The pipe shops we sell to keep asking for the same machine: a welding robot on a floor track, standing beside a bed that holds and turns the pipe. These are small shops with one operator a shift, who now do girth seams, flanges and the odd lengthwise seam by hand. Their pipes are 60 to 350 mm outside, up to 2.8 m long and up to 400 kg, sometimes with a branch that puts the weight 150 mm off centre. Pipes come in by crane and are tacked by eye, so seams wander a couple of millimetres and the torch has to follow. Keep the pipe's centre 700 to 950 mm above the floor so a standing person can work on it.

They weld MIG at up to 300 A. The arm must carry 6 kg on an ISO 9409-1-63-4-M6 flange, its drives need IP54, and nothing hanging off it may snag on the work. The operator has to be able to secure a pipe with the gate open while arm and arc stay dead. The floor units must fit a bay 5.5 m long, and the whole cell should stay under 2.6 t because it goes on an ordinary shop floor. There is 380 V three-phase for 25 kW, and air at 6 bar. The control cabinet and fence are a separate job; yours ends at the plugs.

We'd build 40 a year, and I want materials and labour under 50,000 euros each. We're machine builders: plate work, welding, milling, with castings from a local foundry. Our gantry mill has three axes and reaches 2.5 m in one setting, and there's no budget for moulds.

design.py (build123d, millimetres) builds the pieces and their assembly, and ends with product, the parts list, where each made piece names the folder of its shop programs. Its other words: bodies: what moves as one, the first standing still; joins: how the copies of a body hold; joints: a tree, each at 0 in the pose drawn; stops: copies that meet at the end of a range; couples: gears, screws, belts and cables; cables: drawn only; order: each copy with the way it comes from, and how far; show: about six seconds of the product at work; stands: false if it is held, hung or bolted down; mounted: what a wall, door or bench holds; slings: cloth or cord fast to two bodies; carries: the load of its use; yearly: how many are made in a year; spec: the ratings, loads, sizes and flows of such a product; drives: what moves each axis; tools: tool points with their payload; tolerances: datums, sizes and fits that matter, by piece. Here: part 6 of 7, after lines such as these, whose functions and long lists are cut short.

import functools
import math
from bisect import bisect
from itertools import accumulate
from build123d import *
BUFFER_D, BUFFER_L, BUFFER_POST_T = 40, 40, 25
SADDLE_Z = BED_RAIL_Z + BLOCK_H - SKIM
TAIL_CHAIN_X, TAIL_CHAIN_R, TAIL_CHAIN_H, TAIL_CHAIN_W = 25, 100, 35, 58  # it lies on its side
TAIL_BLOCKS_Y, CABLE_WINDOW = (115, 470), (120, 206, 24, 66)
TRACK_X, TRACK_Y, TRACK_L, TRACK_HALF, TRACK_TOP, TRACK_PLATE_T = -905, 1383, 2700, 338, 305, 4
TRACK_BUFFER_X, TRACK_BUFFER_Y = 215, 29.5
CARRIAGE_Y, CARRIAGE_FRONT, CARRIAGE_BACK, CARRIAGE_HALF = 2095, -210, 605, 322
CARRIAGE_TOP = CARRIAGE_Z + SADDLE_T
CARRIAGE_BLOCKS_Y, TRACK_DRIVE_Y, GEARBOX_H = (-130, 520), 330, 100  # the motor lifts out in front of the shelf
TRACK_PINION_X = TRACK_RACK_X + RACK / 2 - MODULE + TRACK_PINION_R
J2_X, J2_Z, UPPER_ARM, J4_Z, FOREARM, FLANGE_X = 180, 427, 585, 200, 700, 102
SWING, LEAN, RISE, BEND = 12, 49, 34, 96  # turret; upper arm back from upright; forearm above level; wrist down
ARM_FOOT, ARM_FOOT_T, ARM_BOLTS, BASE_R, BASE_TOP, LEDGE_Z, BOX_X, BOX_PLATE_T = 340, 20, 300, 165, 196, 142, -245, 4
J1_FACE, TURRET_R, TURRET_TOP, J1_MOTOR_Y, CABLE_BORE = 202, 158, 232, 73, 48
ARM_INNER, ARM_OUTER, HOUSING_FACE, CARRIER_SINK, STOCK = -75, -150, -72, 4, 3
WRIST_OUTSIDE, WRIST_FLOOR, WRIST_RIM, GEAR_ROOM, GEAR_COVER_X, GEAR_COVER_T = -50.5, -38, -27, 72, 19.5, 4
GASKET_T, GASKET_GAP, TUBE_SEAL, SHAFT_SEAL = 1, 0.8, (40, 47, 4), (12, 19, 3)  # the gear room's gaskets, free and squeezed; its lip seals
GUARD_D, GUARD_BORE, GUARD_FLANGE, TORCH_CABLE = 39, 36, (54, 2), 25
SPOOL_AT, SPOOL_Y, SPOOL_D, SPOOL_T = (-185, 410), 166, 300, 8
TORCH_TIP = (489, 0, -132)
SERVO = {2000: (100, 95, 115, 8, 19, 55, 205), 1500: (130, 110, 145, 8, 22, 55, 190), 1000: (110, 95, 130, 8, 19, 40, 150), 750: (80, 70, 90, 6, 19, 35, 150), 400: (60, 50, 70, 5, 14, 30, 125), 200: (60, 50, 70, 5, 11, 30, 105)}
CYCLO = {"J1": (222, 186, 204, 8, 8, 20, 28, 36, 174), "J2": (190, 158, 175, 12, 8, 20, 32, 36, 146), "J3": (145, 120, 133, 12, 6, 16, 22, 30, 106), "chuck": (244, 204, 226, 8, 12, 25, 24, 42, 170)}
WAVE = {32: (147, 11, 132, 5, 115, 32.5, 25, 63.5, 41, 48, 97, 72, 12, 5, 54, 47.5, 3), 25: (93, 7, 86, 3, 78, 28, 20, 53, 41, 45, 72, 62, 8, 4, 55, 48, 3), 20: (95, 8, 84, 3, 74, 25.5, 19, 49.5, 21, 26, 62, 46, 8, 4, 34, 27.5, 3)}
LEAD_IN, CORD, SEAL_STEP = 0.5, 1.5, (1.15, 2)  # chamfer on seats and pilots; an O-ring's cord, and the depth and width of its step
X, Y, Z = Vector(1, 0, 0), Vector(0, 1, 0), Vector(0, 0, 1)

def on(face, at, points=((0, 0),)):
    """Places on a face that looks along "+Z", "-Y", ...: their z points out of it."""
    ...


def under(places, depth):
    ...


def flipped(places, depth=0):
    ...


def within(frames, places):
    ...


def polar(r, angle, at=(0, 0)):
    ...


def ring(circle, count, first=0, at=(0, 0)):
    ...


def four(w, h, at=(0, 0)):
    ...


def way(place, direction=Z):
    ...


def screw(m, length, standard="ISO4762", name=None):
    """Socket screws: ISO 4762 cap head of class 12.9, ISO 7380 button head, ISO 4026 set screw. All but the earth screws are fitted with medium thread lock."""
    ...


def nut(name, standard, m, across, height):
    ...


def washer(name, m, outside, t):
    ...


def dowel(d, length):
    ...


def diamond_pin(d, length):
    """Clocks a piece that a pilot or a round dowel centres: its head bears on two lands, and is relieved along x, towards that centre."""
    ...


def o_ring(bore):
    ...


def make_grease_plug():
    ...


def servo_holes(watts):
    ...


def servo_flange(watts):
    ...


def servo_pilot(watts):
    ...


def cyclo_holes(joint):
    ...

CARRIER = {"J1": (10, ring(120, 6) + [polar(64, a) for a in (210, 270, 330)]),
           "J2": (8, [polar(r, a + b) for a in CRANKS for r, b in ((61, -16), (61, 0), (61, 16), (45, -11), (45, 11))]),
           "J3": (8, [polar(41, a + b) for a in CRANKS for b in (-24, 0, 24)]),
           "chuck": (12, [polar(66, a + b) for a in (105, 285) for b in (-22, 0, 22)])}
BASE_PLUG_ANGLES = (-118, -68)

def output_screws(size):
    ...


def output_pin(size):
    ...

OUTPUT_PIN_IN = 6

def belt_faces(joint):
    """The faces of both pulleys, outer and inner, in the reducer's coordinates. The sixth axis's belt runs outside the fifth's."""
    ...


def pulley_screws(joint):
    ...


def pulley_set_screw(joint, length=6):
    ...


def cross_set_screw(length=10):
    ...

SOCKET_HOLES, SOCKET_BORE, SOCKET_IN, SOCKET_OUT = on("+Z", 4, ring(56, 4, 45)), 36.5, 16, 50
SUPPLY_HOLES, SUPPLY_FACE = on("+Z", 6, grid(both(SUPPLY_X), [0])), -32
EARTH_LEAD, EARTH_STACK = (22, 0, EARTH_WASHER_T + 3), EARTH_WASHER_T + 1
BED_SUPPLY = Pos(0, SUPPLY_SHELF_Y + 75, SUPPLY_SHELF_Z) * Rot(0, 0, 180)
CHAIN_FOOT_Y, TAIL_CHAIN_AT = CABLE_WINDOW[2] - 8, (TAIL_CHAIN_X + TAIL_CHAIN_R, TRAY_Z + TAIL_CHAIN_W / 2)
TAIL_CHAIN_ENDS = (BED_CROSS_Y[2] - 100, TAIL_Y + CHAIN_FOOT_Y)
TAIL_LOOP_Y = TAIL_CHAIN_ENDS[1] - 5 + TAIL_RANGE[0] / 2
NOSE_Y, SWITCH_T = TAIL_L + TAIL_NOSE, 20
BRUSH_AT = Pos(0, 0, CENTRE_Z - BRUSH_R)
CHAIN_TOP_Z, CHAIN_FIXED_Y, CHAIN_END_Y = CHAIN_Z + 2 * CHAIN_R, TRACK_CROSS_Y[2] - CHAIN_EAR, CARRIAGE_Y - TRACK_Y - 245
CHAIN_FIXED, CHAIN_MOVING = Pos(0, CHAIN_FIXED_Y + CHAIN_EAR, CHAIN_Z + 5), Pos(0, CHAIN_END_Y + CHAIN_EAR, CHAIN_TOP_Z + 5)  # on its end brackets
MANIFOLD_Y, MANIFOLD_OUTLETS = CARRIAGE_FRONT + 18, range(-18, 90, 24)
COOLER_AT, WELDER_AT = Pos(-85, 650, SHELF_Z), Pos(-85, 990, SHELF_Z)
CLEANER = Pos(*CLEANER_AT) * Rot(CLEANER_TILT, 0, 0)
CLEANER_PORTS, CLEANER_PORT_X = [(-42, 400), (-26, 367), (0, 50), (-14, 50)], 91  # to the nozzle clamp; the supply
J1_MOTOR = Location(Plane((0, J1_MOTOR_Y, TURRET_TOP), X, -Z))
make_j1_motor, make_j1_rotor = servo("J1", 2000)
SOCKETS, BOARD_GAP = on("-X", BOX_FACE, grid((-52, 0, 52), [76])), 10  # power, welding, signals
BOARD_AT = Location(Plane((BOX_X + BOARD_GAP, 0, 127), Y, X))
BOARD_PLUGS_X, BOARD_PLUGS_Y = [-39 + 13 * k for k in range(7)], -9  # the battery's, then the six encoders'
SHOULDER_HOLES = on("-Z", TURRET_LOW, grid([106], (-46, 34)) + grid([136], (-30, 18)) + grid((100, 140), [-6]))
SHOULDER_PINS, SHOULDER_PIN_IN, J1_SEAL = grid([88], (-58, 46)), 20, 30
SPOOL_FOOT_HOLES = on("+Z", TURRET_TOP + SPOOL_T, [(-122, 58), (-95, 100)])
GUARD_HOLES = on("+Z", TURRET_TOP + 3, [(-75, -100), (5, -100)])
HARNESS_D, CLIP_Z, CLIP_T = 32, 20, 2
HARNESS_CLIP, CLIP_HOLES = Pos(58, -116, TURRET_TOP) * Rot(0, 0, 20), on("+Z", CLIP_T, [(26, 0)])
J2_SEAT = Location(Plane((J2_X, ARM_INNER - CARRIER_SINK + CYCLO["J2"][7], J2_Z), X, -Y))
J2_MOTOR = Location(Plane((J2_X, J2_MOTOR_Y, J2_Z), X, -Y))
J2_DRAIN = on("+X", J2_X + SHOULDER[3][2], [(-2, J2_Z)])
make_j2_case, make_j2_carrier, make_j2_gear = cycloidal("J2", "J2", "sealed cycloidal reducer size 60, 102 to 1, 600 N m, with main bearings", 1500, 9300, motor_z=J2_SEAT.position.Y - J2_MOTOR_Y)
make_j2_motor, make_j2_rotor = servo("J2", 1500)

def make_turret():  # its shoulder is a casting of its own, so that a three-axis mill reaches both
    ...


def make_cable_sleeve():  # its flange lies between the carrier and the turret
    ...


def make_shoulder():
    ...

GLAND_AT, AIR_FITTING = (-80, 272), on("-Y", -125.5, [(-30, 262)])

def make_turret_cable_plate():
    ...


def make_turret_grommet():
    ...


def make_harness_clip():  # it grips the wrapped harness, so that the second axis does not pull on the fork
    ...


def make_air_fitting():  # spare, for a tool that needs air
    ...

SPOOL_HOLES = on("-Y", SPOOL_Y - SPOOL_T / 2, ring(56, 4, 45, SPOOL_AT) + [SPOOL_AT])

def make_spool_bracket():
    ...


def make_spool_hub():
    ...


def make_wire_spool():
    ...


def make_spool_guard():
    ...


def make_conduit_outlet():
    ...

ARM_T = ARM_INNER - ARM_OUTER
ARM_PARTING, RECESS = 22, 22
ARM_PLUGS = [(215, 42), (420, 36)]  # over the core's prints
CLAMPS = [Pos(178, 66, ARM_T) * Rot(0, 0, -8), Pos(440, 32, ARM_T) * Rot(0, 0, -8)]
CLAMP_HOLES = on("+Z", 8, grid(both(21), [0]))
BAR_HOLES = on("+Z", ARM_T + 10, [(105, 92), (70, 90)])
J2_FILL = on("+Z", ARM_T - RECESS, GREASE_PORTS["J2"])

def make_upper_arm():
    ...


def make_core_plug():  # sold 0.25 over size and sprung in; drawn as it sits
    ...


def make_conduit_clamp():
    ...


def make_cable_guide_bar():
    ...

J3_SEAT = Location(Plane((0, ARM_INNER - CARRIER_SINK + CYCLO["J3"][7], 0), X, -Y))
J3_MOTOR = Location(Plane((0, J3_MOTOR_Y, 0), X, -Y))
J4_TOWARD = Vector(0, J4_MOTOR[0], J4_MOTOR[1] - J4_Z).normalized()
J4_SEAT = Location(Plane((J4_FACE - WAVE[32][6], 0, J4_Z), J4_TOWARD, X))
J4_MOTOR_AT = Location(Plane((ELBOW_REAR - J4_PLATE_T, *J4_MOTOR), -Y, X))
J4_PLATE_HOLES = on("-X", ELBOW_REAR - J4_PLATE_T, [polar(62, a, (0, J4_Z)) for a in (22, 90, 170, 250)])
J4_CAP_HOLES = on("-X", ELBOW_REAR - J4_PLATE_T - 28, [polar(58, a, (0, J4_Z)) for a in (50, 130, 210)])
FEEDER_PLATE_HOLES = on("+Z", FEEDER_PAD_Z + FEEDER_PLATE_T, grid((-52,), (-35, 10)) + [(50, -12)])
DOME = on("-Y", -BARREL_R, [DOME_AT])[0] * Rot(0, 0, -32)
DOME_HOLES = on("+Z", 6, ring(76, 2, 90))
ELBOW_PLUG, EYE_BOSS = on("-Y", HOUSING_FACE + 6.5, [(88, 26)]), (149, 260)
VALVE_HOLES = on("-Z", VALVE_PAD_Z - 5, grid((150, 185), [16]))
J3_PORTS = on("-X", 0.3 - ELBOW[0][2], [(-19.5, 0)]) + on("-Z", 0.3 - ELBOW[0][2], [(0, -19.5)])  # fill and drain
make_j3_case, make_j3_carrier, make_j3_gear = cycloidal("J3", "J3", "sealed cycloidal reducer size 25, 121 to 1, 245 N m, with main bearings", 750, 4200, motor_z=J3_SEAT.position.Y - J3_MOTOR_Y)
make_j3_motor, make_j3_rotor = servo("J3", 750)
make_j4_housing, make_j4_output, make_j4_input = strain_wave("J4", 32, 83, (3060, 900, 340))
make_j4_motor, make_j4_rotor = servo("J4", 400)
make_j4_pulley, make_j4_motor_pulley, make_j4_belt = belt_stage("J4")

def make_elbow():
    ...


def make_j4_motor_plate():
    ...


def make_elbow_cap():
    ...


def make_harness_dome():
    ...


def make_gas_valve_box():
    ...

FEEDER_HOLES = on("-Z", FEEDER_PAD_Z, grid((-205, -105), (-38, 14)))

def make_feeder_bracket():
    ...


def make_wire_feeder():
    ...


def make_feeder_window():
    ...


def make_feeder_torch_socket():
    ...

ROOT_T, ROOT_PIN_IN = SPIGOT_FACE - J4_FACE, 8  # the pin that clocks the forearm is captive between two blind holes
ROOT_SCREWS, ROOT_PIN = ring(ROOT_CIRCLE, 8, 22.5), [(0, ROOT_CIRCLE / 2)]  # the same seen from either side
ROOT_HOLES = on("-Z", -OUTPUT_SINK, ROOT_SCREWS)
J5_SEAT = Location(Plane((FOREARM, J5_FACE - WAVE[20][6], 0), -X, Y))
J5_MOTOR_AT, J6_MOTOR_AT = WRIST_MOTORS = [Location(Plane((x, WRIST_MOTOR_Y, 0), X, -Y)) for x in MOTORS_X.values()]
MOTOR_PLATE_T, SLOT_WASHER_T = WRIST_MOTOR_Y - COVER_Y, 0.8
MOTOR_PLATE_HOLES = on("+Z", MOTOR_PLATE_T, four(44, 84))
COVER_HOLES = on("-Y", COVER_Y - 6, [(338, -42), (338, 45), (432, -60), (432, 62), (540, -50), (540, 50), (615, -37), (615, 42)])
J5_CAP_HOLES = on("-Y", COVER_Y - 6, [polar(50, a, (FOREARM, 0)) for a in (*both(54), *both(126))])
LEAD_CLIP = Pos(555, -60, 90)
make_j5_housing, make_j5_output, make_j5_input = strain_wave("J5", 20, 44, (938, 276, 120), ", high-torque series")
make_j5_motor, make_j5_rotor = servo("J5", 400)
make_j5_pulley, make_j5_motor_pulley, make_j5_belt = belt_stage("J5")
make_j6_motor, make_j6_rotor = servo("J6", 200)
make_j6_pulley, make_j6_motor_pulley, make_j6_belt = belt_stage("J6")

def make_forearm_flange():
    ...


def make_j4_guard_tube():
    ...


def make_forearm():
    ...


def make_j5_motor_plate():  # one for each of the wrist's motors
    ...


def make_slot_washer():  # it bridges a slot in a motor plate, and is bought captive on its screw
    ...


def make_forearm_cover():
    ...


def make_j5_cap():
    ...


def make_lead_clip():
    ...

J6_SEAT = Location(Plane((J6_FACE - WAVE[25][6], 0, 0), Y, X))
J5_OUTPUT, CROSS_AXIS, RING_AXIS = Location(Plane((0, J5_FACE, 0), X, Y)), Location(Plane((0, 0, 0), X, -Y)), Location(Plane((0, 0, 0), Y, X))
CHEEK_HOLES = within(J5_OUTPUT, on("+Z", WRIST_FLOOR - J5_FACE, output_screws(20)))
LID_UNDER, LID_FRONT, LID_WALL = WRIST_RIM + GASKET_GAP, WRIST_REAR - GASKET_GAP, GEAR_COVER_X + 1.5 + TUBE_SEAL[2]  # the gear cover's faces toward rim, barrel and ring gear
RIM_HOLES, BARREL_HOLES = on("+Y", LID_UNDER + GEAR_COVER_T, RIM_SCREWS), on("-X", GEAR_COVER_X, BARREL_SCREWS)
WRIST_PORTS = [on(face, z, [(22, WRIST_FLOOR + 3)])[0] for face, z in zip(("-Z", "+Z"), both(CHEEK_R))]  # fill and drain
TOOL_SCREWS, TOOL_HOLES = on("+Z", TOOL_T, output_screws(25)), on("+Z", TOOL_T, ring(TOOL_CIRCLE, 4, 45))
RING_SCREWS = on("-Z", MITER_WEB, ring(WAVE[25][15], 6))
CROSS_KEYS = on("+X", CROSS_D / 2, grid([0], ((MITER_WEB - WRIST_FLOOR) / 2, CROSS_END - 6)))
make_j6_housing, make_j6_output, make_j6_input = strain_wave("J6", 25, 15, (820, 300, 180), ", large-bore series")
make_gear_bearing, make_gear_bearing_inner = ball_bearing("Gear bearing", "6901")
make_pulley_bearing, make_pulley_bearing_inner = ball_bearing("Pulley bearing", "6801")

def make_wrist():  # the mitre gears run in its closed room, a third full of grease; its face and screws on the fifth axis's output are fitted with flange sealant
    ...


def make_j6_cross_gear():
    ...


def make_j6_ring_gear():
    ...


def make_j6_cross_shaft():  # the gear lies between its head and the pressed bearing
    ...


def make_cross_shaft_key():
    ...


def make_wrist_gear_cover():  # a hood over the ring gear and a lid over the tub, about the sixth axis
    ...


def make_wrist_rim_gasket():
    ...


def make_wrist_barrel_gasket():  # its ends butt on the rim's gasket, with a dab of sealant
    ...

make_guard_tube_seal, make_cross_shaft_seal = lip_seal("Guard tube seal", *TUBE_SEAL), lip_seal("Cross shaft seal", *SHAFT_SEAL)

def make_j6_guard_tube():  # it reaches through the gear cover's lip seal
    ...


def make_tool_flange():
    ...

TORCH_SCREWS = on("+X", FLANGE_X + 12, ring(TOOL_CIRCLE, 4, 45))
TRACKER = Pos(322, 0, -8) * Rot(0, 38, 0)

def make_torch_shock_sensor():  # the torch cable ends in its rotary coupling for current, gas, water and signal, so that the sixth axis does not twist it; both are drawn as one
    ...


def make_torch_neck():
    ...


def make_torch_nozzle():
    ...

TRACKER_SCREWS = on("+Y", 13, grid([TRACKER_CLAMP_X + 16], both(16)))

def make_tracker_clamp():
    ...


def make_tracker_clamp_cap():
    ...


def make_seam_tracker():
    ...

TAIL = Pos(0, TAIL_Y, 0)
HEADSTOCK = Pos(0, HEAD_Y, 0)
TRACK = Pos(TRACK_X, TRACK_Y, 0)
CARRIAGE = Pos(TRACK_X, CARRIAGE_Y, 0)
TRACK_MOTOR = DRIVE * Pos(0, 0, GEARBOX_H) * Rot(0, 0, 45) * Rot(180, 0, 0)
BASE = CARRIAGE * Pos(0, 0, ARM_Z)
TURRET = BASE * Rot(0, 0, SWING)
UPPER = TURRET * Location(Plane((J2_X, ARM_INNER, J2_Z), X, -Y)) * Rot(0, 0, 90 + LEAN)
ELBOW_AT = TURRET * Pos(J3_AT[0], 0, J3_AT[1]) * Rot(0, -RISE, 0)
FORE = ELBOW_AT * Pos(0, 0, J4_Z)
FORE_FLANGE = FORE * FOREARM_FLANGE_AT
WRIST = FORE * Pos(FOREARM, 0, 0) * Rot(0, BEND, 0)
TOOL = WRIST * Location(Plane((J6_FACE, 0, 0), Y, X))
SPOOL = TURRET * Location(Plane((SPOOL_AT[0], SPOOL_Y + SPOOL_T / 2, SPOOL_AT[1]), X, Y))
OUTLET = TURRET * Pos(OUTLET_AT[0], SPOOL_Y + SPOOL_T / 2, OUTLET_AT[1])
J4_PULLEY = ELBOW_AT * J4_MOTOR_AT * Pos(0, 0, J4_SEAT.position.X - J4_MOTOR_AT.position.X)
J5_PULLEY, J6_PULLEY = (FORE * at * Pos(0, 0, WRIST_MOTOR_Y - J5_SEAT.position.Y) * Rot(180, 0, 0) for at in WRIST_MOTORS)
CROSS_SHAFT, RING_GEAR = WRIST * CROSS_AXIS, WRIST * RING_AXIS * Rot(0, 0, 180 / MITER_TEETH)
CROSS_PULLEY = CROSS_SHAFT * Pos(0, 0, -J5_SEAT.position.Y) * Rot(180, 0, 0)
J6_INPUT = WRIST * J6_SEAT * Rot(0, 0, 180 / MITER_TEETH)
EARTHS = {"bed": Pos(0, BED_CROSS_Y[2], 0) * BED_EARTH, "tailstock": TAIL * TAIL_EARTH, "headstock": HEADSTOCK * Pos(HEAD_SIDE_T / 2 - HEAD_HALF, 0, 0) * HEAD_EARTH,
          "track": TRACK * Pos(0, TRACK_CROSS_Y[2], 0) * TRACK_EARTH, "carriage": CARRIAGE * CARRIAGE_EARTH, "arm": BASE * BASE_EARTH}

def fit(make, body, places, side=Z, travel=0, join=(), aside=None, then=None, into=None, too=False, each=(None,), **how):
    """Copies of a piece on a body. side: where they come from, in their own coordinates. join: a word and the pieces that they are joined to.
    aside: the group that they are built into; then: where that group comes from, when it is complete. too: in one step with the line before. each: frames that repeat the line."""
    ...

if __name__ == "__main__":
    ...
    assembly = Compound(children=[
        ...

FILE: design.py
        *fit(screw(16, 40), "carriage", within(BASE, on("+Z", ARM_FOOT_T, four(ARM_BOLTS, ARM_BOLTS)))),  # Cap screw M16x40
        *fit(make_cable_sleeve, "turret", TURRET, travel=120),  # Cable sleeve
        *fit(make_turret, "turret", TURRET, aside="turret"),  # Turret
        *fit(dowel(12, 40), "turret", within(TURRET, on("+Z", TURRET_TOP - SHOULDER_PIN_IN, SHOULDER_PINS[:1])), join=("press", make_turret), aside="turret"),  # Dowel 12x40
        *fit(diamond_pin(12, 40), "turret", TURRET * Pos(*SHOULDER_PINS[1], TURRET_TOP - SHOULDER_PIN_IN) * Rot(0, 0, 90), join=("press", make_turret), aside="turret"),  # Diamond pin 12x40
        *fit(make_shoulder, "turret", TURRET, aside="turret"),  # Shoulder
        *fit(make_grease_plug, "turret", within(TURRET, J2_DRAIN), travel=20, aside="turret"),  # Grease plug
        *fit(screw(12, 40), "turret", within(TURRET, under(SHOULDER_HOLES, 13)), travel=70, aside="turret", then=Z * 150),  # Cap screw M12x40
        *fit(screw(10, 35), "turret", within(TURRET, on("+Z", TURRET_TOP - 15, CARRIER["J1"][1])), travel=60),  # Cap screw M10x35
        *fit(o_ring(J1_SEAL), "turret", TURRET * J1_MOTOR * Pos(0, 0, servo_pilot(2000) + (0.1 + SEAL_STEP[0]) / 2), -Z, 20),  # O-ring 30
        *fit(make_j1_motor, "turret", TURRET * J1_MOTOR, -Z, 400),  # J1 motor
        *fit(make_j1_rotor, "J1 rotor", TURRET * J1_MOTOR, -Z, too=True),  # J1 motor rotor
        *fit(screw(8, 25), "turret", within(TURRET * J1_MOTOR, on("-Z", -servo_flange(2000), servo_holes(2000)))),  # Cap screw M8x25
        *fit(make_turret_cable_plate, "turret", TURRET),  # Turret cable plate
        *fit(make_turret_grommet, "turret", within(TURRET, on("-Y", -124, [GLAND_AT])), travel=30),  # Turret grommet
        *fit(make_air_fitting, "turret", within(TURRET, AIR_FITTING), travel=30),  # Air fitting
        *fit(nut("Air fitting nut", "ISO4035", 12, 18, 6), "turret", within(TURRET, flipped(AIR_FITTING, 3)), travel=20),  # Air fitting nut
        *fit(make_harness_clip, "turret", TURRET * HARNESS_CLIP, travel=50),  # Harness clip
        *fit(screw(6, 12), "turret", within(TURRET * HARNESS_CLIP, CLIP_HOLES)),  # Cap screw M6x12
        *fit(make_spool_bracket, "turret", TURRET, -X, 100),  # Spool bracket
        *fit(screw(8, 20), "turret", within(TURRET, GUARD_HOLES)),  # Cap screw M8x20
        *fit(screw(8, 20), "turret", within(TURRET, SPOOL_FOOT_HOLES)),  # Cap screw M8x20
        *fit(make_spool_hub, "turret", SPOOL),  # Spool hub
        *fit(make_wire_spool, "turret", SPOOL, too=True),  # Wire spool
        *fit(make_spool_guard, "turret", SPOOL, too=True),  # Spool guard
        *fit(screw(8, 20), "turret", within(TURRET, SPOOL_HOLES)),  # Cap screw M8x20
        *fit(make_conduit_outlet, "turret", OUTLET, Y),  # Conduit outlet
        *fit(screw(6, 16), "turret", within(OUTLET, on("-Y", -SPOOL_T))),  # Cap screw M6x16
        *fit(o_ring(CYCLO["J2"][1]), "turret", TURRET * J2_SEAT * Pos(0, 0, -SEAL_STEP[0] / 2), travel=50),  # O-ring 158
        *fit(make_j2_case, "turret", TURRET * J2_SEAT),  # J2 reducer case
        *fit(make_j2_carrier, "upper arm", UPPER * Pos(0, 0, CARRIER_SINK - CYCLO["J2"][7]), too=True),  # J2 reducer carrier
        *fit(make_j2_gear, "J2 rotor", TURRET * J2_MOTOR, too=True),  # J2 reducer input gear
        *fit(screw(8, 35), "turret", within(TURRET * J2_SEAT, on("+Z", CYCLO["J2"][5], cyclo_holes("J2")))),  # Cap screw M8x35
        *fit(o_ring(SERVO[1500][1]), "turret", TURRET * J2_MOTOR * Pos(0, 0, SEAL_STEP[0] / 2), -Z, 70),  # O-ring 110
        *fit(make_j2_motor, "turret", TURRET * J2_MOTOR, -Z, 220),  # J2 motor
        *fit(make_j2_rotor, "J2 rotor", TURRET * J2_MOTOR, -Z, too=True),  # J2 motor rotor
        *fit(screw(8, 25), "turret", within(TURRET * J2_MOTOR, on("-Z", -servo_flange(1500), servo_holes(1500)))),  # Cap screw M8x25
        *fit(make_upper_arm, "upper arm", UPPER, aside="upper arm"),  # Upper arm
        *fit(make_grease_plug, "upper arm", within(UPPER, J2_FILL), travel=40, aside="upper arm"),  # Grease plug
        *fit(make_core_plug, "upper arm", [UPPER * Pos(*at, 0.5) for at in ARM_PLUGS], -Z, 20, join=("press", make_upper_arm), aside="upper arm", then=way(UPPER) * 150),  # Core plug
        *fit(screw(8, 60), "upper arm", within(UPPER, on("+Z", ARM_T - RECESS - 5, CARRIER["J2"][1]))),  # Cap screw M8x60
        *fit(make_elbow, "elbow", ELBOW_AT, aside="elbow"),  # Elbow
        *fit(screw(6, 8), "elbow", within(ELBOW_AT, ELBOW_PLUG), aside="elbow"),  # Cap screw M6x8
        *fit(make_grease_plug, "elbow", within(ELBOW_AT, J3_PORTS), travel=20, aside="elbow"),  # Grease plug
        *fit(o_ring(CYCLO["J3"][1]), "elbow", ELBOW_AT * J3_SEAT * Pos(0, 0, -SEAL_STEP[0] / 2), travel=50, aside="elbow"),  # O-ring 120
        *fit(make_j3_case, "elbow", ELBOW_AT * J3_SEAT, aside="elbow"),  # J3 reducer case
        *fit(make_j3_carrier, "upper arm", UPPER * Pos(UPPER_ARM, 0, CARRIER_SINK - CYCLO["J3"][7]), aside="elbow", too=True),  # J3 reducer carrier
        *fit(make_j3_gear, "J3 rotor", ELBOW_AT * J3_MOTOR, aside="elbow", too=True),  # J3 reducer input gear
        *fit(screw(6, 25), "elbow", within(ELBOW_AT * J3_SEAT, on("+Z", CYCLO["J3"][5], cyclo_holes("J3"))), aside="elbow"),  # Cap screw M6x25
        *fit(o_ring(SERVO[750][1]), "elbow", ELBOW_AT * J3_MOTOR * Pos(0, 0, SEAL_STEP[0] / 2), -Z, 70, aside="elbow"),  # O-ring 70
        *fit(make_j3_motor, "elbow", ELBOW_AT * J3_MOTOR, -Z, aside="elbow"),  # J3 motor
        *fit(make_j3_rotor, "J3 rotor", ELBOW_AT * J3_MOTOR, -Z, aside="elbow", too=True),  # J3 motor rotor
        *fit(screw(6, 20), "elbow", within(ELBOW_AT * J3_MOTOR, on("-Z", -servo_flange(750), servo_holes(750))), aside="elbow", then=-way(UPPER) * 150),  # Cap screw M6x20
        *fit(screw(8, 60), "upper arm", within(UPPER * Pos(UPPER_ARM, 0, 0), on("+Z", ARM_T - RECESS - 5, CARRIER["J3"][1]))),  # Cap screw M8x60
        *fit(make_conduit_clamp, "upper arm", within(UPPER, CLAMPS)),  # Conduit clamp
        *fit(screw(6, 16), "upper arm", within(UPPER, within(CLAMPS, CLAMP_HOLES))),  # Cap screw M6x16
        *fit(make_cable_guide_bar, "upper arm", UPPER),  # Cable guide bar
        *fit(screw(6, 20), "upper arm", within(UPPER, BAR_HOLES)),  # Cap screw M6x20
        *fit(make_j4_housing, "elbow", ELBOW_AT * J4_SEAT),  # J4 reducer housing
        *fit(make_j4_output, "forearm", FORE_FLANGE * Pos(0, 0, -WAVE[32][6]), too=True),  # J4 reducer output
        *fit(make_j4_input, "J4 input", ELBOW_AT * J4_SEAT, too=True),  # J4 reducer input shaft
        *fit(screw(5, 20), "elbow", within(ELBOW_AT * J4_SEAT, on("+Z", WAVE[32][1], ring(WAVE[32][2], 12)))),  # Cap screw M5x20
        *fit(make_j4_motor_plate, "elbow", ELBOW_AT, aside="J4 drive"),  # J4 motor plate
        *fit(make_j4_motor, "elbow", ELBOW_AT * J4_MOTOR_AT, -Z, aside="J4 drive"),  # J4 motor
        *fit(make_j4_rotor, "J4 rotor", ELBOW_AT * J4_MOTOR_AT, -Z, aside="J4 drive", too=True),  # J4 motor rotor
        *fit(screw(5, 14), "elbow", within(ELBOW_AT * J4_MOTOR_AT, on("-Z", -servo_flange(400), servo_holes(400))), aside="J4 drive"),  # Cap screw M5x14
        *fit(make_j4_motor_pulley, "J4 rotor", J4_PULLEY, aside="J4 drive"),  # J4 motor pulley
        *fit(screw(4, 6, "ISO4026"), "J4 rotor", within(J4_PULLEY, pulley_set_screw("J4")), travel=25, aside="J4 drive"),  # Set screw M4x6
        *fit(make_j4_belt, "elbow", ELBOW_AT * J4_SEAT, path=[list(way(ELBOW_AT, J4_TOWARD) * 80), list(way(ELBOW_AT, X) * 40)], aside="J4 drive", then=[way(ELBOW_AT, -X) * 30, way(ELBOW_AT, Y) * 220]),  # J4 belt
        *fit(make_j4_pulley, "J4 input", ELBOW_AT * J4_SEAT, -Z, 60),  # J4 reducer pulley
        *fit(screw(3, 16), "J4 input", within(ELBOW_AT * J4_SEAT, pulley_screws("J4"))),  # Cap screw M3x16
        *fit(washer("Belt plate washer", 5, 15, 2), "elbow", within(ELBOW_AT, J4_PLATE_HOLES), travel=20),  # Belt plate washer
        *fit(screw(5, 20), "elbow", within(ELBOW_AT, under(J4_PLATE_HOLES, -2))),  # Cap screw M5x20
        *fit(make_elbow_cap, "elbow", ELBOW_AT, -X),  # Elbow cap
        *fit(screw(5, 35), "elbow", within(ELBOW_AT, J4_CAP_HOLES), travel=60),  # Cap screw M5x35
        *fit(make_harness_dome, "elbow", ELBOW_AT * DOME),  # Harness dome
        *fit(screw(5, 16), "elbow", within(ELBOW_AT * DOME, DOME_HOLES)),  # Cap screw M5x16
        *fit(make_gas_valve_box, "elbow", ELBOW_AT, X),  # Gas valve box
        *fit(screw(6, 16), "elbow", within(ELBOW_AT, VALVE_HOLES)),  # Cap screw M6x16
        *fit(make_feeder_bracket, "elbow", ELBOW_AT, -X, 180),  # Feeder bracket
        *fit(screw(6, 16), "elbow", within(ELBOW_AT, FEEDER_PLATE_HOLES)),  # Cap screw M6x16
        *fit(make_wire_feeder, "elbow", ELBOW_AT, travel=220),  # Wire feeder
        *fit(make_feeder_window, "elbow", ELBOW_AT, too=True),  # Feeder window
        *fit(make_feeder_torch_socket, "elbow", ELBOW_AT, too=True),  # Feeder torch socket
        *fit(screw(6, 16), "elbow", within(ELBOW_AT, FEEDER_HOLES)),  # Cap screw M6x16
        *fit(diamond_pin(5, 12), "forearm", within(FORE_FLANGE, on("+Z", -OUTPUT_PIN_IN, output_pin(32))), join=("press", make_j4_output)),  # Diamond pin 5x12
        *fit(make_forearm_flange, "forearm", FORE_FLANGE, aside="forearm"),  # Forearm flange
        *fit(make_j4_guard_tube, "forearm", FORE_FLANGE, -Z, 20, join=("press", make_forearm_flange), aside="forearm"),  # J4 guard tube
        *fit(diamond_pin(6, 16), "forearm", FORE_FLANGE * Pos(*ROOT_PIN[0], ROOT_T - ROOT_PIN_IN) * Rot(0, 0, 90), join=("press", make_forearm_flange), aside="forearm"),  # Diamond pin 6x16
        *fit(make_forearm, "forearm", FORE, X, 40, aside="forearm"),  # Forearm
        *fit(screw(6, 20), "forearm", within(FORE_FLANGE, under(ROOT_HOLES, 6.5)), aside="forearm", then=way(FORE, X) * 120),  # Cap screw M6x20
        *fit(screw(5, 20), "forearm", within(FORE_FLANGE, on("+Z", ROOT_T, output_screws(32))), travel=560),  # Cap screw M5x20
        *fit(make_j5_housing, "forearm", FORE * J5_SEAT),  # J5 reducer housing
        *fit(make_j5_output, "wrist", WRIST * J5_OUTPUT * Pos(0, 0, -WAVE[20][6]), too=True),  # J5 reducer output
        *fit(make_j5_input, "J5 input", FORE * J5_SEAT, too=True),  # J5 reducer input shaft
        *fit(screw(3, 14), "forearm", within(FORE * J5_SEAT, on("+Z", WAVE[20][1], ring(WAVE[20][2], 12)))),  # Cap screw M3x14
        *fit(diamond_pin(4, 12), "wrist", within(WRIST * J5_OUTPUT, on("+Z", -OUTPUT_PIN_IN, output_pin(20))), join=("press", make_j5_output)),  # Diamond pin 4x12
        *fit(make_wrist, "wrist", WRIST, aside="wrist"),  # Wrist
        *fit(make_cross_shaft_seal, "wrist", WRIST * J5_OUTPUT * Pos(0, 0, 0.5), -Z, 20, join=("press", make_wrist), aside="wrist"),  # Cross shaft seal
        *fit(make_grease_plug, "wrist", within(WRIST, WRIST_PORTS), travel=20, aside="wrist", then=way(WRIST, Y) * 150),  # Grease plug
        *fit(screw(4, 14), "wrist", within(WRIST, under(CHEEK_HOLES, 4.5))),  # Cap screw M4x14
        *fit(make_j6_cross_shaft, "J6 cross shaft", CROSS_SHAFT, aside="cross shaft"),  # J6 cross shaft
        *fit(make_cross_shaft_key, "J6 cross shaft", CROSS_SHAFT * CROSS_KEYS[0], travel=10, aside="cross shaft"),  # Cross shaft key
        *fit(make_j6_cross_gear, "J6 cross shaft", CROSS_SHAFT, travel=100, aside="cross shaft"),  # J6 cross gear
        *fit(make_gear_bearing, "wrist", CROSS_SHAFT * Pos(0, 0, -WRIST_FLOOR), travel=100, join=("press", make_wrist), aside="cross shaft"),  # Gear bearing outer ring
        *fit(make_gear_bearing_inner, "J6 cross shaft", CROSS_SHAFT * Pos(0, 0, -WRIST_FLOOR), join=("press", make_j6_cross_shaft), aside="cross shaft", too=True, then=way(WRIST, Y) * 190),  # Gear bearing inner ring
        *fit(make_j5_pulley, "J5 input", FORE * J5_SEAT, aside="J5 pulley"),  # J5 reducer pulley
        *fit(make_pulley_bearing, "J5 input", FORE * J5_SEAT * Pos(0, 0, belt_faces("J5")[0]), -Z, 20, join=("press", make_j5_pulley), aside="J5 pulley"),  # Pulley bearing outer ring
        *fit(make_pulley_bearing_inner, "J6 cross shaft", CROSS_PULLEY * Pos(0, 0, belt_faces("J5")[0]), -Z, join=("glue", make_j6_cross_shaft), aside="J5 pulley", too=True, then=way(FORE, -Y) * 50),  # Pulley bearing inner ring
        *fit(screw(3, 12), "J5 input", within(FORE * J5_SEAT, pulley_screws("J5"))),  # Cap screw M3x12
        *fit(make_j5_motor_plate, "forearm", FORE * J5_MOTOR_AT, aside="J5 drive"),  # J5 motor plate
        *fit(make_j5_motor, "forearm", FORE * J5_MOTOR_AT, -Z, aside="J5 drive"),  # J5 motor
        *fit(make_j5_rotor, "J5 rotor", FORE * J5_MOTOR_AT, -Z, aside="J5 drive", too=True),  # J5 motor rotor
        *fit(screw(5, 12), "forearm", within(FORE * J5_MOTOR_AT, on("-Z", -servo_flange(400), servo_holes(400))), aside="J5 drive"),  # Cap screw M5x12
        *fit(make_j5_motor_pulley, "J5 rotor", J5_PULLEY, -Z, aside="J5 drive"),  # J5 motor pulley
        *fit(screw(4, 6, "ISO4026"), "J5 rotor", within(J5_PULLEY, pulley_set_screw("J5")), travel=25, aside="J5 drive", then=way(FORE, -Y) * 160),  # Set screw M4x6
        *fit(make_j5_motor_plate, "forearm", FORE * J6_MOTOR_AT, aside="J6 drive"),  # J5 motor plate
        *fit(make_j6_motor, "forearm", FORE * J6_MOTOR_AT, -Z, aside="J6 drive"),  # J6 motor
        *fit(make_j6_rotor, "J6 rotor", FORE * J6_MOTOR_AT, -Z, aside="J6 drive", too=True),  # J6 motor rotor
        *fit(screw(5, 12), "forearm", within(FORE * J6_MOTOR_AT, on("-Z", -servo_flange(200), servo_holes(200))), aside="J6 drive"),  # Cap screw M5x12
        *fit(make_j6_motor_pulley, "J6 rotor", J6_PULLEY, -Z, aside="J6 drive"),  # J6 motor pulley
        *fit(screw(4, 6, "ISO4026"), "J6 rotor", within(J6_PULLEY, pulley_set_screw("J6")), travel=25, aside="J6 drive", then=way(FORE, -Y) * 140),  # Set screw M4x6
        *fit(make_j5_belt, "forearm", FORE * J5_SEAT, in_place="wound"),  # J5 belt
        *fit(make_cross_shaft_key, "J6 cross shaft", CROSS_SHAFT * CROSS_KEYS[1], travel=10),  # Cross shaft key
        *fit(make_j6_pulley, "J6 cross shaft", CROSS_PULLEY, -Z, 40),  # J6 reducer pulley

        *fit(screw(4, 10, "ISO4026"), "J6 cross shaft", within(CROSS_PULLEY, cross_set_screw()), travel=25),  # Set screw M4x10
        *fit(make_j6_belt, "forearm", FORE * J5_SEAT, in_place="wound"),  # J6 belt
        *fit(make_slot_washer, "forearm", within(FORE, within(WRIST_MOTORS, MOTOR_PLATE_HOLES)), travel=20),  # Slot washer
        *fit(screw(4, 12), "forearm", within(FORE, within(WRIST_MOTORS, under(MOTOR_PLATE_HOLES, -SLOT_WASHER_T)))),  # Cap screw M4x12
        *fit(make_forearm_cover, "forearm", FORE, -Y, 60),  # Forearm cover
        *fit(make_j5_cap, "forearm", FORE, -Y, 60),  # J5 cap
        *fit(screw(4, 12), "forearm", within(FORE, COVER_HOLES + J5_CAP_HOLES), travel=55),  # Cap screw M4x12
        *fit(make_lead_clip, "forearm", FORE * LEAD_CLIP, travel=20),  # Lead clip
        *fit(screw(4, 12), "forearm", FORE * LEAD_CLIP * Pos(0, 0, 4)),  # Cap screw M4x12
        *fit(o_ring(WAVE[25][4] - 3), "wrist", WRIST * J6_SEAT * Pos(0, 0, -WAVE[25][5] - SEAL_STEP[0] / 2), travel=60),  # O-ring 75
        *fit(make_j6_housing, "wrist", WRIST * J6_SEAT, aside="J6 reducer"),  # J6 reducer housing
        *fit(make_j6_output, "flange", TOOL * Pos(0, 0, -WAVE[25][6]), aside="J6 reducer", too=True),  # J6 reducer output
        *fit(make_j6_input, "J6 input", J6_INPUT, aside="J6 reducer", too=True),  # J6 reducer input shaft
        *fit(make_j6_ring_gear, "J6 input", RING_GEAR, -Z, 20, aside="J6 reducer"),  # J6 ring gear
        *fit(screw(3, 12), "J6 input", within(RING_GEAR, RING_SCREWS), aside="J6 reducer", then=way(WRIST, X) * 80),  # Cap screw M3x12
        *fit(screw(3, 14), "wrist", within(WRIST * J6_SEAT, on("+Z", WAVE[25][1], ring(WAVE[25][2], 12)))),  # Cap screw M3x14
        *fit(make_wrist_rim_gasket, "wrist", WRIST, path=[list(way(WRIST, -X) * 0.1), list(way(WRIST, Y) * 100)]),  # Wrist rim gasket
        *fit(make_wrist_barrel_gasket, "wrist", WRIST, -X, 90),  # Wrist barrel gasket
        *fit(make_wrist_gear_cover, "wrist", WRIST * RING_AXIS, aside="gear cover"),  # Wrist gear cover
        *fit(make_guard_tube_seal, "wrist", WRIST * RING_AXIS * Pos(0, 0, LID_WALL - TUBE_SEAL[2]), travel=30, join=("press", make_wrist_gear_cover), aside="gear cover", then=way(WRIST, -X) * 90),  # Guard tube seal
        *fit(screw(3, 30), "wrist", within(WRIST, BARREL_HOLES)),  # Cap screw M3x30
        *fit(screw(3, 12), "wrist", within(WRIST, RIM_HOLES)),  # Cap screw M3x12
        *fit(diamond_pin(4, 12), "flange", within(TOOL, on("+Z", -OUTPUT_PIN_IN, output_pin(25))), join=("press", make_j6_output)),  # Diamond pin 4x12
        *fit(make_tool_flange, "flange", TOOL, aside="tool flange"),  # Tool flange
        *fit(make_j6_guard_tube, "flange", TOOL, -Z, 20, join=("press", make_tool_flange), aside="tool flange", then=way(TOOL) * 90),  # J6 guard tube
        *fit(screw(4, 14), "flange", within(TOOL, under(TOOL_SCREWS, 4.5))),  # Cap screw M4x14
        *fit(make_torch_shock_sensor, "flange", WRIST, X),  # Torch shock sensor
        *fit(make_torch_neck, "flange", WRIST, X, too=True),  # Torch neck
        *fit(make_torch_nozzle, "flange", WRIST * Pos(TORCH_TIP) * Rot(0, 135, 0), way(Rot(0, -135, 0), X), too=True),  # Torch nozzle
        *fit(screw(6, 20), "flange", within(WRIST, TORCH_SCREWS), travel=140),  # Cap screw M6x20
        *fit(make_tracker_clamp, "flange", WRIST, -Y, join=("clamp", make_torch_neck)),  # Tracker clamp
        *fit(make_seam_tracker, "flange", WRIST * TRACKER, -Y, too=True),  # Seam tracker
        *fit(make_tracker_clamp_cap, "flange", WRIST, Y, join=("clamp", make_torch_neck)),  # Tracker clamp cap
        *fit(screw(4, 20), "flange", within(WRIST, TRACKER_SCREWS)),  # Cap screw M4x20
    ])


# ---------------------------------------------------------------- motion
def joint(name, kind, parent, child, place, axis=Z, span=None, **more):
    return {"name": name, "type": kind, "on": parent, "moves": child, "at": list(place.position), "axis": list(way(place, axis)), **({"range": list(span)} if span else {}), **more}


def spins(name, parent, place):
    return joint(name, "hinge", parent, name, place)


def geared(follower, driver, ratio, *between):
    return {"follows": follower, "drive": driver, "ratio": ratio, "between": list(between), "unit": True}


def drive(name, motor, rated, peak, speed):
    return {"joint": name, "by": [f"{motor} motor-1", f"{motor} motor rotor-1"], "rated": rated, "peak": peak, "speed": speed, "brake": True}


def cable(d, finish, *runs):
    """runs: a body, a frame, and points in that frame."""
    points = [(body, (frame * Pos(p)).position) for body, frame, *places in runs for p in places]
    heading = lambda k: (points[k + 1][1] - points[k][1]).normalized()
    return {"d": d, "finish": finish, "through": [[body, list(p), list((heading(max(k - 1, 0)) + heading(min(k, len(points) - 2))).normalized())] for k, (body, p) in enumerate(points)]}


def plugs(watts, which, out=0):
    """A point on the line out of a servo's power (0) or encoder (1) socket."""
    return (-0.62 * SERVO[watts][0] - out, 0, -(0.6, 0.88)[which] * SERVO[watts][6])


def socket_end(body, place, *out):
    """A cable's end at a flange socket: on its plug, coming in over the points at these heights, or else at its back."""
    return (body, place, *[(0, 0, z) for z in out], (0, 0, SOCKET_OUT if out else -SOCKET_IN))


def earthed(body, what, *runs):
    return cable(4, "#8fae1c rubber", *runs, (body, EARTHS[what], Vector(EARTH_LEAD) + (20, 0, 3), EARTH_LEAD))


def through_j1(at):
    """A cable's lane in the first axis's sleeve; the six fill half of it."""
    return ("carriage", TURRET, (*at, LEDGE_Z - 27), (*at, LEDGE_Z - 4)), ("turret", TURRET, (*at, TURRET_TOP - 8), (*at, FORK_Z))


def over_j2(lane):
    """A line's way from the turret's clip round the harness's loop, at its place in the bundle."""
    points, aside = [(frame * Pos(p)).position for _, frame, p in J2_LOOP], way(TURRET * HARNESS_CLIP, Vector(lane[0], 0, lane[1]))
    for k, (body, _, _) in enumerate(J2_LOOP):
        heading = (points[min(k + 1, len(points) - 1)] - points[max(k - 1, 0)]).normalized()
        aside = (aside - heading * aside.dot(heading)).normalized() * math.hypot(*lane)
        yield body, Pos(), points[k] + aside


def through_j4(y, z):
    """A lead's way from the dome into the fourth axis's guard tube, and its lane there under the torch cable."""
    return (*THROUGH_ELBOW, ("elbow", ELBOW_AT, *OVER_ELBOW, (66, 85, J4_Z + z), (66, y + 28, J4_Z + z), (86, y + 4, J4_Z + z), (112, y, J4_Z + z)), ("forearm", FORE, (140, y, z), (205, y, z), (235, y, z)))


# Track and tailstock find their zero by creeping onto their first buffer
TRACK_RANGE = (TRACK_Y + TRACK_BUFFER_Y + BUFFER_L - CARRIAGE_Y - CARRIAGE_FRONT, TRACK_Y + TRACK_L - TRACK_BUFFER_Y - BUFFER_L - CARRIAGE_Y - CARRIAGE_BACK)
J3_NOW = RISE - LEAN
RUBBER, PALE, RED_HOSE, BLUE_HOSE, OIL_LINE = "black rubber", "#d8d4c8 rubber", "#d42034 plastic", "#1670c0 plastic", "#c9b98a plastic"
FORK_Z, LANES = TURRET_TOP + 14, {"power": (12.3, 0), "signals": (-4.7, 13), "welding": (-13.4, -4.9), "gas": (-2.5, -17.8), "water out": (6, -17.5), "water back": (0, -10)}
POWER_FORK, SIGNAL_FORK, ELBOW_FORK = (*LANES["power"], FORK_Z), (*LANES["signals"], FORK_Z), ("elbow", ELBOW_AT * DOME, (-30, 0, 38), (-6, 0, 22))  # where the harness branches

# The harness hangs in a free loop outside the guide bar: 500 from the turret's clip to the arm's first clamp, for a span of 400 at most
BUNDLE = {"power": (7.5, 3), "signals": (-7.5, 3.5), "gas": (-0.5, -8), "water out": (7, -9), "water back": (-8, -8)}
J2_LOOP = [*[("turret", TURRET * HARNESS_CLIP, (0, y, CLIP_Z)) for y in (8, -12)], *[("turret", TURRET, p) for p in ((82, -174, 250), (120, -218, 248), (168, -238, 266), (194, -232, 310), (166, -212, 352))],
           ("upper arm", UPPER, (22, 86, ARM_T + 48))]
SLEEVE = ("upper arm", UPPER, (82, 72, ARM_T + 38))
CONDUIT = [("upper arm", UPPER, (135, 57, ARM_T + 32)), *[("upper arm", UPPER * c, (0, -15, 32)) for c in CLAMPS], ("elbow", ELBOW_AT, (-10, -182, -40), (-12, -184, 50), (10, -170, 115), (55, -143, 132)), ("elbow", ELBOW_AT * DOME, (-80, 0, 39), (-30, 0, 38))]
THROUGH_ELBOW, OVER_ELBOW = [ELBOW_FORK, ("elbow", ELBOW_AT, (174, -40, 68), (188, 20, 64))], [(205, 100, 50), (185, 160, 130), (125, 158, 205)]
POWER_SOCKET, WELDING_SOCKET, SIGNAL_SOCKET = within(BASE, SOCKETS)

# Supply. The controller's cabinet is left out, with its main switch, fuses, drivers, three safety relays, air filter and gas regulator; its leads plug into the drag chain's fixed connector, the bed's and the pedestal's socket.
#   220 V three-phase and earth from nine servo drivers, to each motor's power socket: J1 11 A (34 peak); track, chuck, J2 9 A (27 peak); tailstock 6 A; J3 4.5 A; J4, J5 2.8 A; J6 1.6 A.
#   24 V 14 A through the stop relay, which the stop buttons on console and tailstock and the shock sensor (in the torch cable) open. Behind it lie two branches, each with two monitored channels:
#     the gate relay, closed only with the gate of the user's fence shut and the console's key at "weld": the contactors of all drivers but the tailstock's, the arc, their eight brakes (in the power cables), feeder and cleaner, 12 A;
#     the tailstock's dump valve and valves, its motor's brake and its driver's safe torque-off input, 2 A: at "weld" through a contact of the gate relay; at "load" through a two-hand relay to ISO 13851, type III C, while both of the console's buttons are held.
#     So with the gate open saddle, lock and quill move under two hands alone, and every other servo and the arc stay dead. At "load" the tailstock's driver limits the saddle safely to 30 mm/s. Key switch and buttons have two contacts each, in the console's cable.
#   5 V 2 A to the encoders, in the encoder cables; 3.6 V from the battery through the backup board's fuse and diodes to the arm's six.
#   24 V 2 A from the I/O board to gas valve, seam tracker, lubricator, and the tailstock's reed and proximity switches.
#   380 V 20 A and the control cores to the welder, which feeds the cooler. It gives 350 A at 32 V: socket, first axis, feeder, torch, pipe, chuck, brush, trough, drag chain, and back to its other pole.
#   Air at 6 bar to the cleaner, and through the dump valve and the tailstock's valves to lock and quill. The quill closes only while the lock's pin is out.
#     Without current the valves centre and the supply is dumped; pilot checks stop the quill where it is, so that no pipe drops, and hand releases vent it. Gas through the elbow's valve to the torch.
CABLES = [
    # from the drag chain to the arm's sockets, the track motor, the welder, the cleaner and the lubricator
    cable(16, RUBBER, ("carriage", CARRIAGE, (-55, -255, 541), (-72, -216, 561), (-130, -196, 575), (-240, -190, 610), (-345, -165, 695), (-385, -106, 752)), socket_end("carriage", POWER_SOCKET, 100)),
    cable(12, PALE, ("carriage", CARRIAGE, (-30, -255, 541), (-44, -214, 565), (-110, -206, 590), (-250, -200, 640), (-345, -125, 785), (-385, -10, 810)), socket_end("carriage", SIGNAL_SOCKET, 100)),
    cable(8, BLUE_HOSE, ("carriage", CARRIAGE, (-42, -255, 555), (-48, -212, 582), (-125, -182, 594), (-255, -160, 640), (-350, -100, 712), (-375, -35, 745)), socket_end("carriage", WELDING_SOCKET, 90)),
    *[cable(d, RUBBER, ("carriage", CARRIAGE, (-62, -255, 532 + 20 * k), (-68, -228, 548 + 20 * k), (-105, -195, 577 + 14 * k), (-200, -140, 560 + 14 * k), (-250, 60, 520 + 20 * k)), ("carriage", TRACK_MOTOR, plugs(1500, k, 60), plugs(1500, k))) for k, d in enumerate((11, 7))],
    cable(16, RUBBER, ("carriage", CARRIAGE, (-5, -255, 541), (-18, -212, 565), (-62, -188, 576), (-135, -178, 580), (-260, -120, 590), (-320, 200, 640), (-350, 800, 660), (-335, 970, 690), (-270, 990, 700))),
    *[cable(8, finish, ("carriage", CARRIAGE, (20 + 10 * k, -255, 544), (5 + 10 * k, -212, 582 + 6 * k), (-120, -250 - 10 * k, 600 + 6 * k), (-280, -240 - 10 * k, 520)), ("carriage", CARRIAGE * CLEANER, (125, -14 * k, 45), (CLEANER_PORT_X, *CLEANER_PORTS[2 + k]))) for k, finish in enumerate((PALE, "#e07818 plastic"))],
    *[cable(5, PALE, ("carriage", CARRIAGE * CLEANER, (CLEANER_PORT_X, y, z), (112, y + 14, z - 3), (108, y + 75, z - 22), (70, 115, z - 55), (40, 165, z - 78))) for y, z in CLEANER_PORTS[:2]],
    cable(6, RUBBER, ("carriage", CARRIAGE, (50, -255, 545), (70, -205, 560), (170, -190, 600), (215, -160, 625), (220, -120, 628))),
    # oil to the manifold, and on to the four blocks and the pinion
    cable(4, OIL_LINE, ("carriage", CARRIAGE, (220, -70, 455), (215, -110, 400), (180, -190, 330), (140, MANIFOLD_Y, 300), (110, MANIFOLD_Y, 298))),
    *[cable(4, OIL_LINE, ("carriage", CARRIAGE, (x, MANIFOLD_Y, CARRIAGE_TOP + 36), (x, -204, 340), (x, -222, 322), (x, -222, 268), (x, -198, 250), *end)) for x, end in zip(MANIFOLD_OUTLETS, (
        [(-60, -172, 250), (-200, -185, 254), (-265, -200, 258), (-285, -178.5, 258)], [(-20, -100, 250), (-215, 240, 257), (-270, 420, 258), (-285, 471.5, 258)], [(0, -100, 250), (-130, TRACK_DRIVE_Y - 85, 258), (TRACK_PINION_X + 21, TRACK_DRIVE_Y - 28, 246)],
        [(70, -100, 250), (200, 380, 257), (265, 440, 258), (285, 471.5, 258)], [(110, -176, 250), (200, -185, 254), (265, -200, 258), (285, -178.5, 258)]))],
    # the cooler's supply and its water; welding current to the arm, and its return from the brush through the trough and the drag chain
    cable(7, RUBBER, ("carriage", CARRIAGE, (-270, 930, 800), (-305, 915, 800), (-315, 870, 800), (-298, 828, 800), (-260, 820, 800))),
    *[cable(8, finish, ("carriage", CARRIAGE, (-240 + 14 * k, 445, 700), (-262 + 12 * k, 330, 700), (-365 + 10 * k, 130, 722), (-382 + 10 * k, 40, 745)), socket_end("carriage", WELDING_SOCKET, 90)) for k, finish in enumerate((RED_HOSE, BLUE_HOSE))],
    cable(16, RUBBER, ("carriage", CARRIAGE * WELDER_AT, (290, -55, 110), (334, -62, 88), (345, -105, 20), (320, -280, -70), (262, -620, -140)), ("carriage", CARRIAGE, (130, 160, 430), (-150, 160, 450), (-285, 110, 570), (-365, 65, 672), (-396, 16, 738)), socket_end("carriage", WELDING_SOCKET, 105)),
    cable(16, RUBBER, ("frame", HEADSTOCK * BRUSH_AT, (0, -19, -18), (0, -23, -130)), ("frame", HEADSTOCK, (-110, -50, 280), (-260, -70, 170), (-390, -65, 55), (-510, -40, 10)), ("frame", TRACK, (90, TRACK_L + 200, 10), (0, TRACK_L + 110, 90), (0, TRACK_L, 140), (0, TRACK_L - 120, 135), (0, TRACK_L - 300, 134), (0, CHAIN_FIXED_Y + 400, 134), (0, CHAIN_FIXED_Y + 220, 135)),
          ("frame", TRACK * CHAIN_FIXED, (0, 50, 22), (0, SUPPLY_FACE, 26))),
    cable(16, RUBBER, ("carriage", CARRIAGE, (8, -255, 530), (-8, -205, 542), (-75, -180, 552), (-150, -200, 545), (-215, -150, 490), (-215, 40, 430), (-140, 150, 415), (0, 155, 408), (130, 158, 408)), ("carriage", CARRIAGE * WELDER_AT, (266, -620, -165), (322, -270, -92), (345, 5, 10), (334, 48, 88), (290, 55, 110))),
    # through the first axis and along the upper arm: welding cable; gas and water; power and signals, with the encoders' leads from the backup board
    cable(16, RUBBER, socket_end("carriage", WELDING_SOCKET), ("carriage", BASE, (-150, -2, 72), (-65, -5, 66), (-26, -7, 80)), *through_j1(LANES["welding"]),
          ("turret", TURRET, (-24, -22, 284), (-54, -57, 293), (-76, -94, 278), (-80, -135, 269), (-64, -205, 245), (-12, -262, 200), (70, -284, 190), (135, -276, 250)),
          ("upper arm", UPPER, (0, 120, ARM_T + 100), (70, 116, ARM_T + 56), (130, 98, ARM_T + 27)), *[("upper arm", UPPER * c, (0, 24, 26)) for c in CLAMPS], ("upper arm", UPPER, (485, 52, ARM_T + 26)),
          ("elbow", ELBOW_AT, (-156, -170, -7), (-166, -150, 99), (-110, -125, 171), (-35, -100, 188), (-7, -66, 196), (-7, -31, 198))),
    *[cable(d, finish, socket_end("carriage", WELDING_SOCKET), ("carriage", BASE, (-170, -16 - 4 * k, 74 + 8 * k), (-40, -26 - 2 * k, 78 + 7 * k)), *through_j1(LANES[lane]), ("turret", TURRET, (4 + 4 * k, -32 + 3 * k, 270), (26 + 4 * k, -62, 264)),
            *over_j2(BUNDLE[lane]), SLEEVE, *CONDUIT) for k, (d, finish, lane) in enumerate(((8, RUBBER, "gas"), (6, RUBBER, "water back"), (6, RUBBER, "water out")))],
    cable(20, RUBBER, socket_end("carriage", POWER_SOCKET), ("carriage", BASE, (-160, -46, 62), (-62, -20, 44), (-6, -3, 64)), *through_j1(LANES["power"])),
    cable(17, RUBBER, socket_end("carriage", SIGNAL_SOCKET), ("carriage", BASE, (-160, 48, 70), (-70, 30, 60), (-23, 17, 77)), *through_j1(LANES["signals"])),
    cable(15, RUBBER, ("turret", TURRET, POWER_FORK, (19, -19, 273), (31, -49, 279), (46, -80, 263)), *over_j2(BUNDLE["power"]), SLEEVE, *CONDUIT),
    cable(14, RUBBER, ("turret", TURRET, SIGNAL_FORK, (0, -4, 280), (14, -42, 288), (32, -80, 265)), *over_j2(BUNDLE["signals"]), SLEEVE, *CONDUIT),
    cable(HARNESS_D + 2, PALE, *J2_LOOP[-2:], SLEEVE, CONDUIT[0]),
    cable(42, "#2b2830 rubber", *CONDUIT),
    *[cable(2.5, RUBBER, ("carriage", BASE * BOARD_AT, (x, BOARD_PLUGS_Y, 7), (x, BOARD_PLUGS_Y - 3, 28), (0.4 * x + 34, -36, 34), (54, -51, 22)), socket_end("carriage", SIGNAL_SOCKET)) for x in BOARD_PLUGS_X[1:]],
    cable(2.5, "red rubber", ("carriage", BASE * BOARD_AT, (0, 0, -14), (-3, -3, -6), (-20, -20, -4), (-33, -28, 2), (BOARD_PLUGS_X[0], -25, 17), (BOARD_PLUGS_X[0], -13, 18), (BOARD_PLUGS_X[0], BOARD_PLUGS_Y, 7))),
    *[cable(d, RUBBER, ("turret", TURRET, fork, (fork[0] - 14, 4, 310 + 30 * k), (-80, 2, 348 + 55 * k), (-128, 28, 355 + 57 * k)), ("turret", TURRET * J1_MOTOR, (plugs(2000, k, 48)[0], 6, plugs(2000, k)[2]), plugs(2000, k))) for k, (d, fork) in enumerate(((10, POWER_FORK), (6, SIGNAL_FORK)))],
    *[cable(d, RUBBER, ("turret", TURRET, fork, (26 - 14 * k, 2, 330), (14 - 6 * k, 0, 445 + 14 * k), (10, 50, 480 + 14 * k)), ("turret", TURRET * J2_MOTOR, (plugs(1500, k)[0] - 50, 14, plugs(1500, k)[2] + 5), plugs(1500, k))) for k, (d, fork) in enumerate(((10, POWER_FORK), (6, SIGNAL_FORK)))],
    # grease from the base's two fittings to the first axis's reducer
    *[cable(6, OIL_LINE, ("carriage", BASE * Rot(0, 0, a), *[(r, 0, z) for r, z in ((BASE_R - 17, 140), (132, 136), (112, 116), (90, 106), (72, 118), (70, 138))])) for a in BASE_PLUG_ANGLES],
    # from the dome through the elbow to its motors, and through the fourth axis to the wrist's
    *[cable(d, RUBBER, *THROUGH_ELBOW, ("elbow", ELBOW_AT, (185, 75, 30), (90, 110 + 20 * k, -60), (-40, 100 + 20 * k, -80)), ("elbow", ELBOW_AT * J3_MOTOR, (plugs(750, k, 50)[0], -25, plugs(750, k)[2]), plugs(750, k, 25), plugs(750, k))) for k, d in enumerate((8, 6))],
    *[cable(d, RUBBER, *THROUGH_ELBOW, ("elbow", ELBOW_AT, (200, 90, 45), (160, 160, 70)), ("elbow", ELBOW_AT * J4_MOTOR_AT, plugs(400, k, 40), plugs(400, k))) for k, d in enumerate((7, 5))],
    *[cable(d, RUBBER, *through_j4(y, z), ("forearm", FORE, (275, y - 3 + 5 * k, z - 4)), ("forearm", FORE * J5_MOTOR_AT, (plugs(400, k, 36)[0], -5, plugs(400, k)[2]), plugs(400, k))) for k, (d, y, z) in enumerate(((7, -9.6, -10.6), (5, 9.6, -12)))],
    *[cable(d, RUBBER, *through_j4(y, z), ("forearm", FORE, (310, 2 + 8 * k, -34), (392, -22 + 29 * k, -42), (422, -22 + 29 * k, -31), (434, -22 + 29 * k, -8)), ("forearm", FORE * J6_MOTOR_AT, plugs(200, k))) for k, (d, y, z) in enumerate(((6, -3, -14.4), (4, 3.6, -15.2)))],
    # gas to the valve and on to the torch socket; the valve's and the feeder's leads; water to the torch socket and back
    cable(8, BLUE_HOSE, *THROUGH_ELBOW, ("elbow", ELBOW_AT, (200, 62, 45), (240, 35, 5), (272, -35, -28), (300, -50, -85), (255, -50, -135), (195, -50, -120), (165, -50, -73))),
    cable(8, RUBBER, ("elbow", ELBOW_AT, (150, -20, -70), (175, -20, -110), (225, -20, -125), (265, -15, -85), (255, 25, -25), (220, 105, 35), (195, 170, 130), (125, 168, 215), (45, 90, 235), (30, 22, J4_Z + 4))),
    cable(4, RUBBER, *THROUGH_ELBOW, ("elbow", ELBOW_AT, (186, 58, 40), (175, 55, -18), (170, 4, -35))),
    cable(7, RUBBER, *THROUGH_ELBOW, ("elbow", ELBOW_AT, *OVER_ELBOW, (20, 135, 240), (-50, 100, 235), (-60, 62, 230))),
    *[cable(6, finish, *THROUGH_ELBOW, ("elbow", ELBOW_AT, *OVER_ELBOW, (20, 100, 222 - 16 * k), (-6, 33, J4_Z + 5 - 10 * k))) for k, finish in enumerate((RED_HOSE, BLUE_HOSE))],
    # torch cable with wire, gas and water, through the guard tubes and past the ends of the wrist's motors. From there 460 of it bow freely to the wrist, over or under the fifth axis: a radius of 75 or more up to 130 degrees
    cable(TORCH_CABLE, RUBBER, ("elbow", ELBOW_AT, (62, 0, J4_Z + 4), (112, 0, J4_Z + 5)), ("forearm", FORE, (180, -1, 5), (226, 1, 5), (272, 18, 4), (325, 46, 2), (386, 56, 0), (436, 58, 10), (466, 67, 23), (532, 110, 74), (583, 113, 98), (636, 91, 104)),
          ("wrist", WRIST, (-81, 52, -32), (-36, 15, -8), (19, 0, -1), (55, -1, 0)), ("flange", WRIST, (FLANGE_X + 30, 0, 0))),
    # wire conduit from the spool to the feeder, 2050 long for a span of 1540 at most; the seam tracker's lead
    cable(11, RUBBER, ("turret", OUTLET, (-34, 13, 48)), ("turret", TURRET, (-530, 205, 535), (-655, 305, 555), (-815, 455, 525), (-1005, 585, 445), (-1160, 630, 380), (-1235, 580, 365), (-1200, 485, 410), (-1100, 370, 497)),
          ("elbow", ELBOW_AT, (-640, 200, 207), (-415, 50, 195), (-252, 0, 185))),
    cable(5, "#c5cfc0 rubber", ("elbow", ELBOW_AT * DOME, (-30, 0, 38), (-8, 6, 30), (0, 27, 28), (0, 48, 26)), ("forearm", FORE, (225, -92, -56), (297, -94, -45), (402, -132, -4), (480, -135, 58)),
          ("forearm", FORE * LEAD_CLIP, (-52, -22, 8), (-26, 8, 7), (-9, 12, 7), (9, 12, 7)), ("forearm", FORE, (630, -28, 72), (705, 0, 56)), ("flange", WRIST, (30, -5, 72), (89, -15, 134), (158, -30, 192)),
          ("flange", WRIST * TRACKER, (-170, -37, 28), (-108, -37, 17))),
    # tailstock: its cable with the air hose through the drag chain, and from the valve block to lock, cylinder, motor, switches and stop button
    cable(20, RUBBER, ("frame", BED_SUPPLY, (40, SUPPLY_FACE, 27), (40, -12, 28), (42, 66, 42)), ("frame", Pos(TAIL_CHAIN_X, 0, TAIL_CHAIN_AT[1]), (-TAIL_CHAIN_R, TAIL_CHAIN_ENDS[0] + 30, 0), (-TAIL_CHAIN_R, TAIL_CHAIN_ENDS[0] - 10, 0), (-TAIL_CHAIN_R, TAIL_LOOP_Y + 40, 0),
                                                                      *[(*polar(TAIL_CHAIN_R, a, (0, TAIL_LOOP_Y)), 0) for a in range(180, 361, 30)], (TAIL_CHAIN_R, TAIL_LOOP_Y + 40, 0)),
          ("tailstock", TAIL, *[(TAIL_CHAIN_AT[0], CHAIN_FOOT_Y + y, TAIL_CHAIN_AT[1]) for y in (-30, 10)], (TAIL_CHAIN_AT[0] + 2, 66, 137), (TAIL_CHAIN_AT[0] + 6, 90, SADDLE_Z - 38))),
    cable(4, RUBBER, ("tailstock", TAIL, (85, NOSE_Y - 57, 192), (84, 450, 182), (84, 140, 178), (92, 100, 178), (CABLE_WINDOW[0] - 8, 86, 178))),
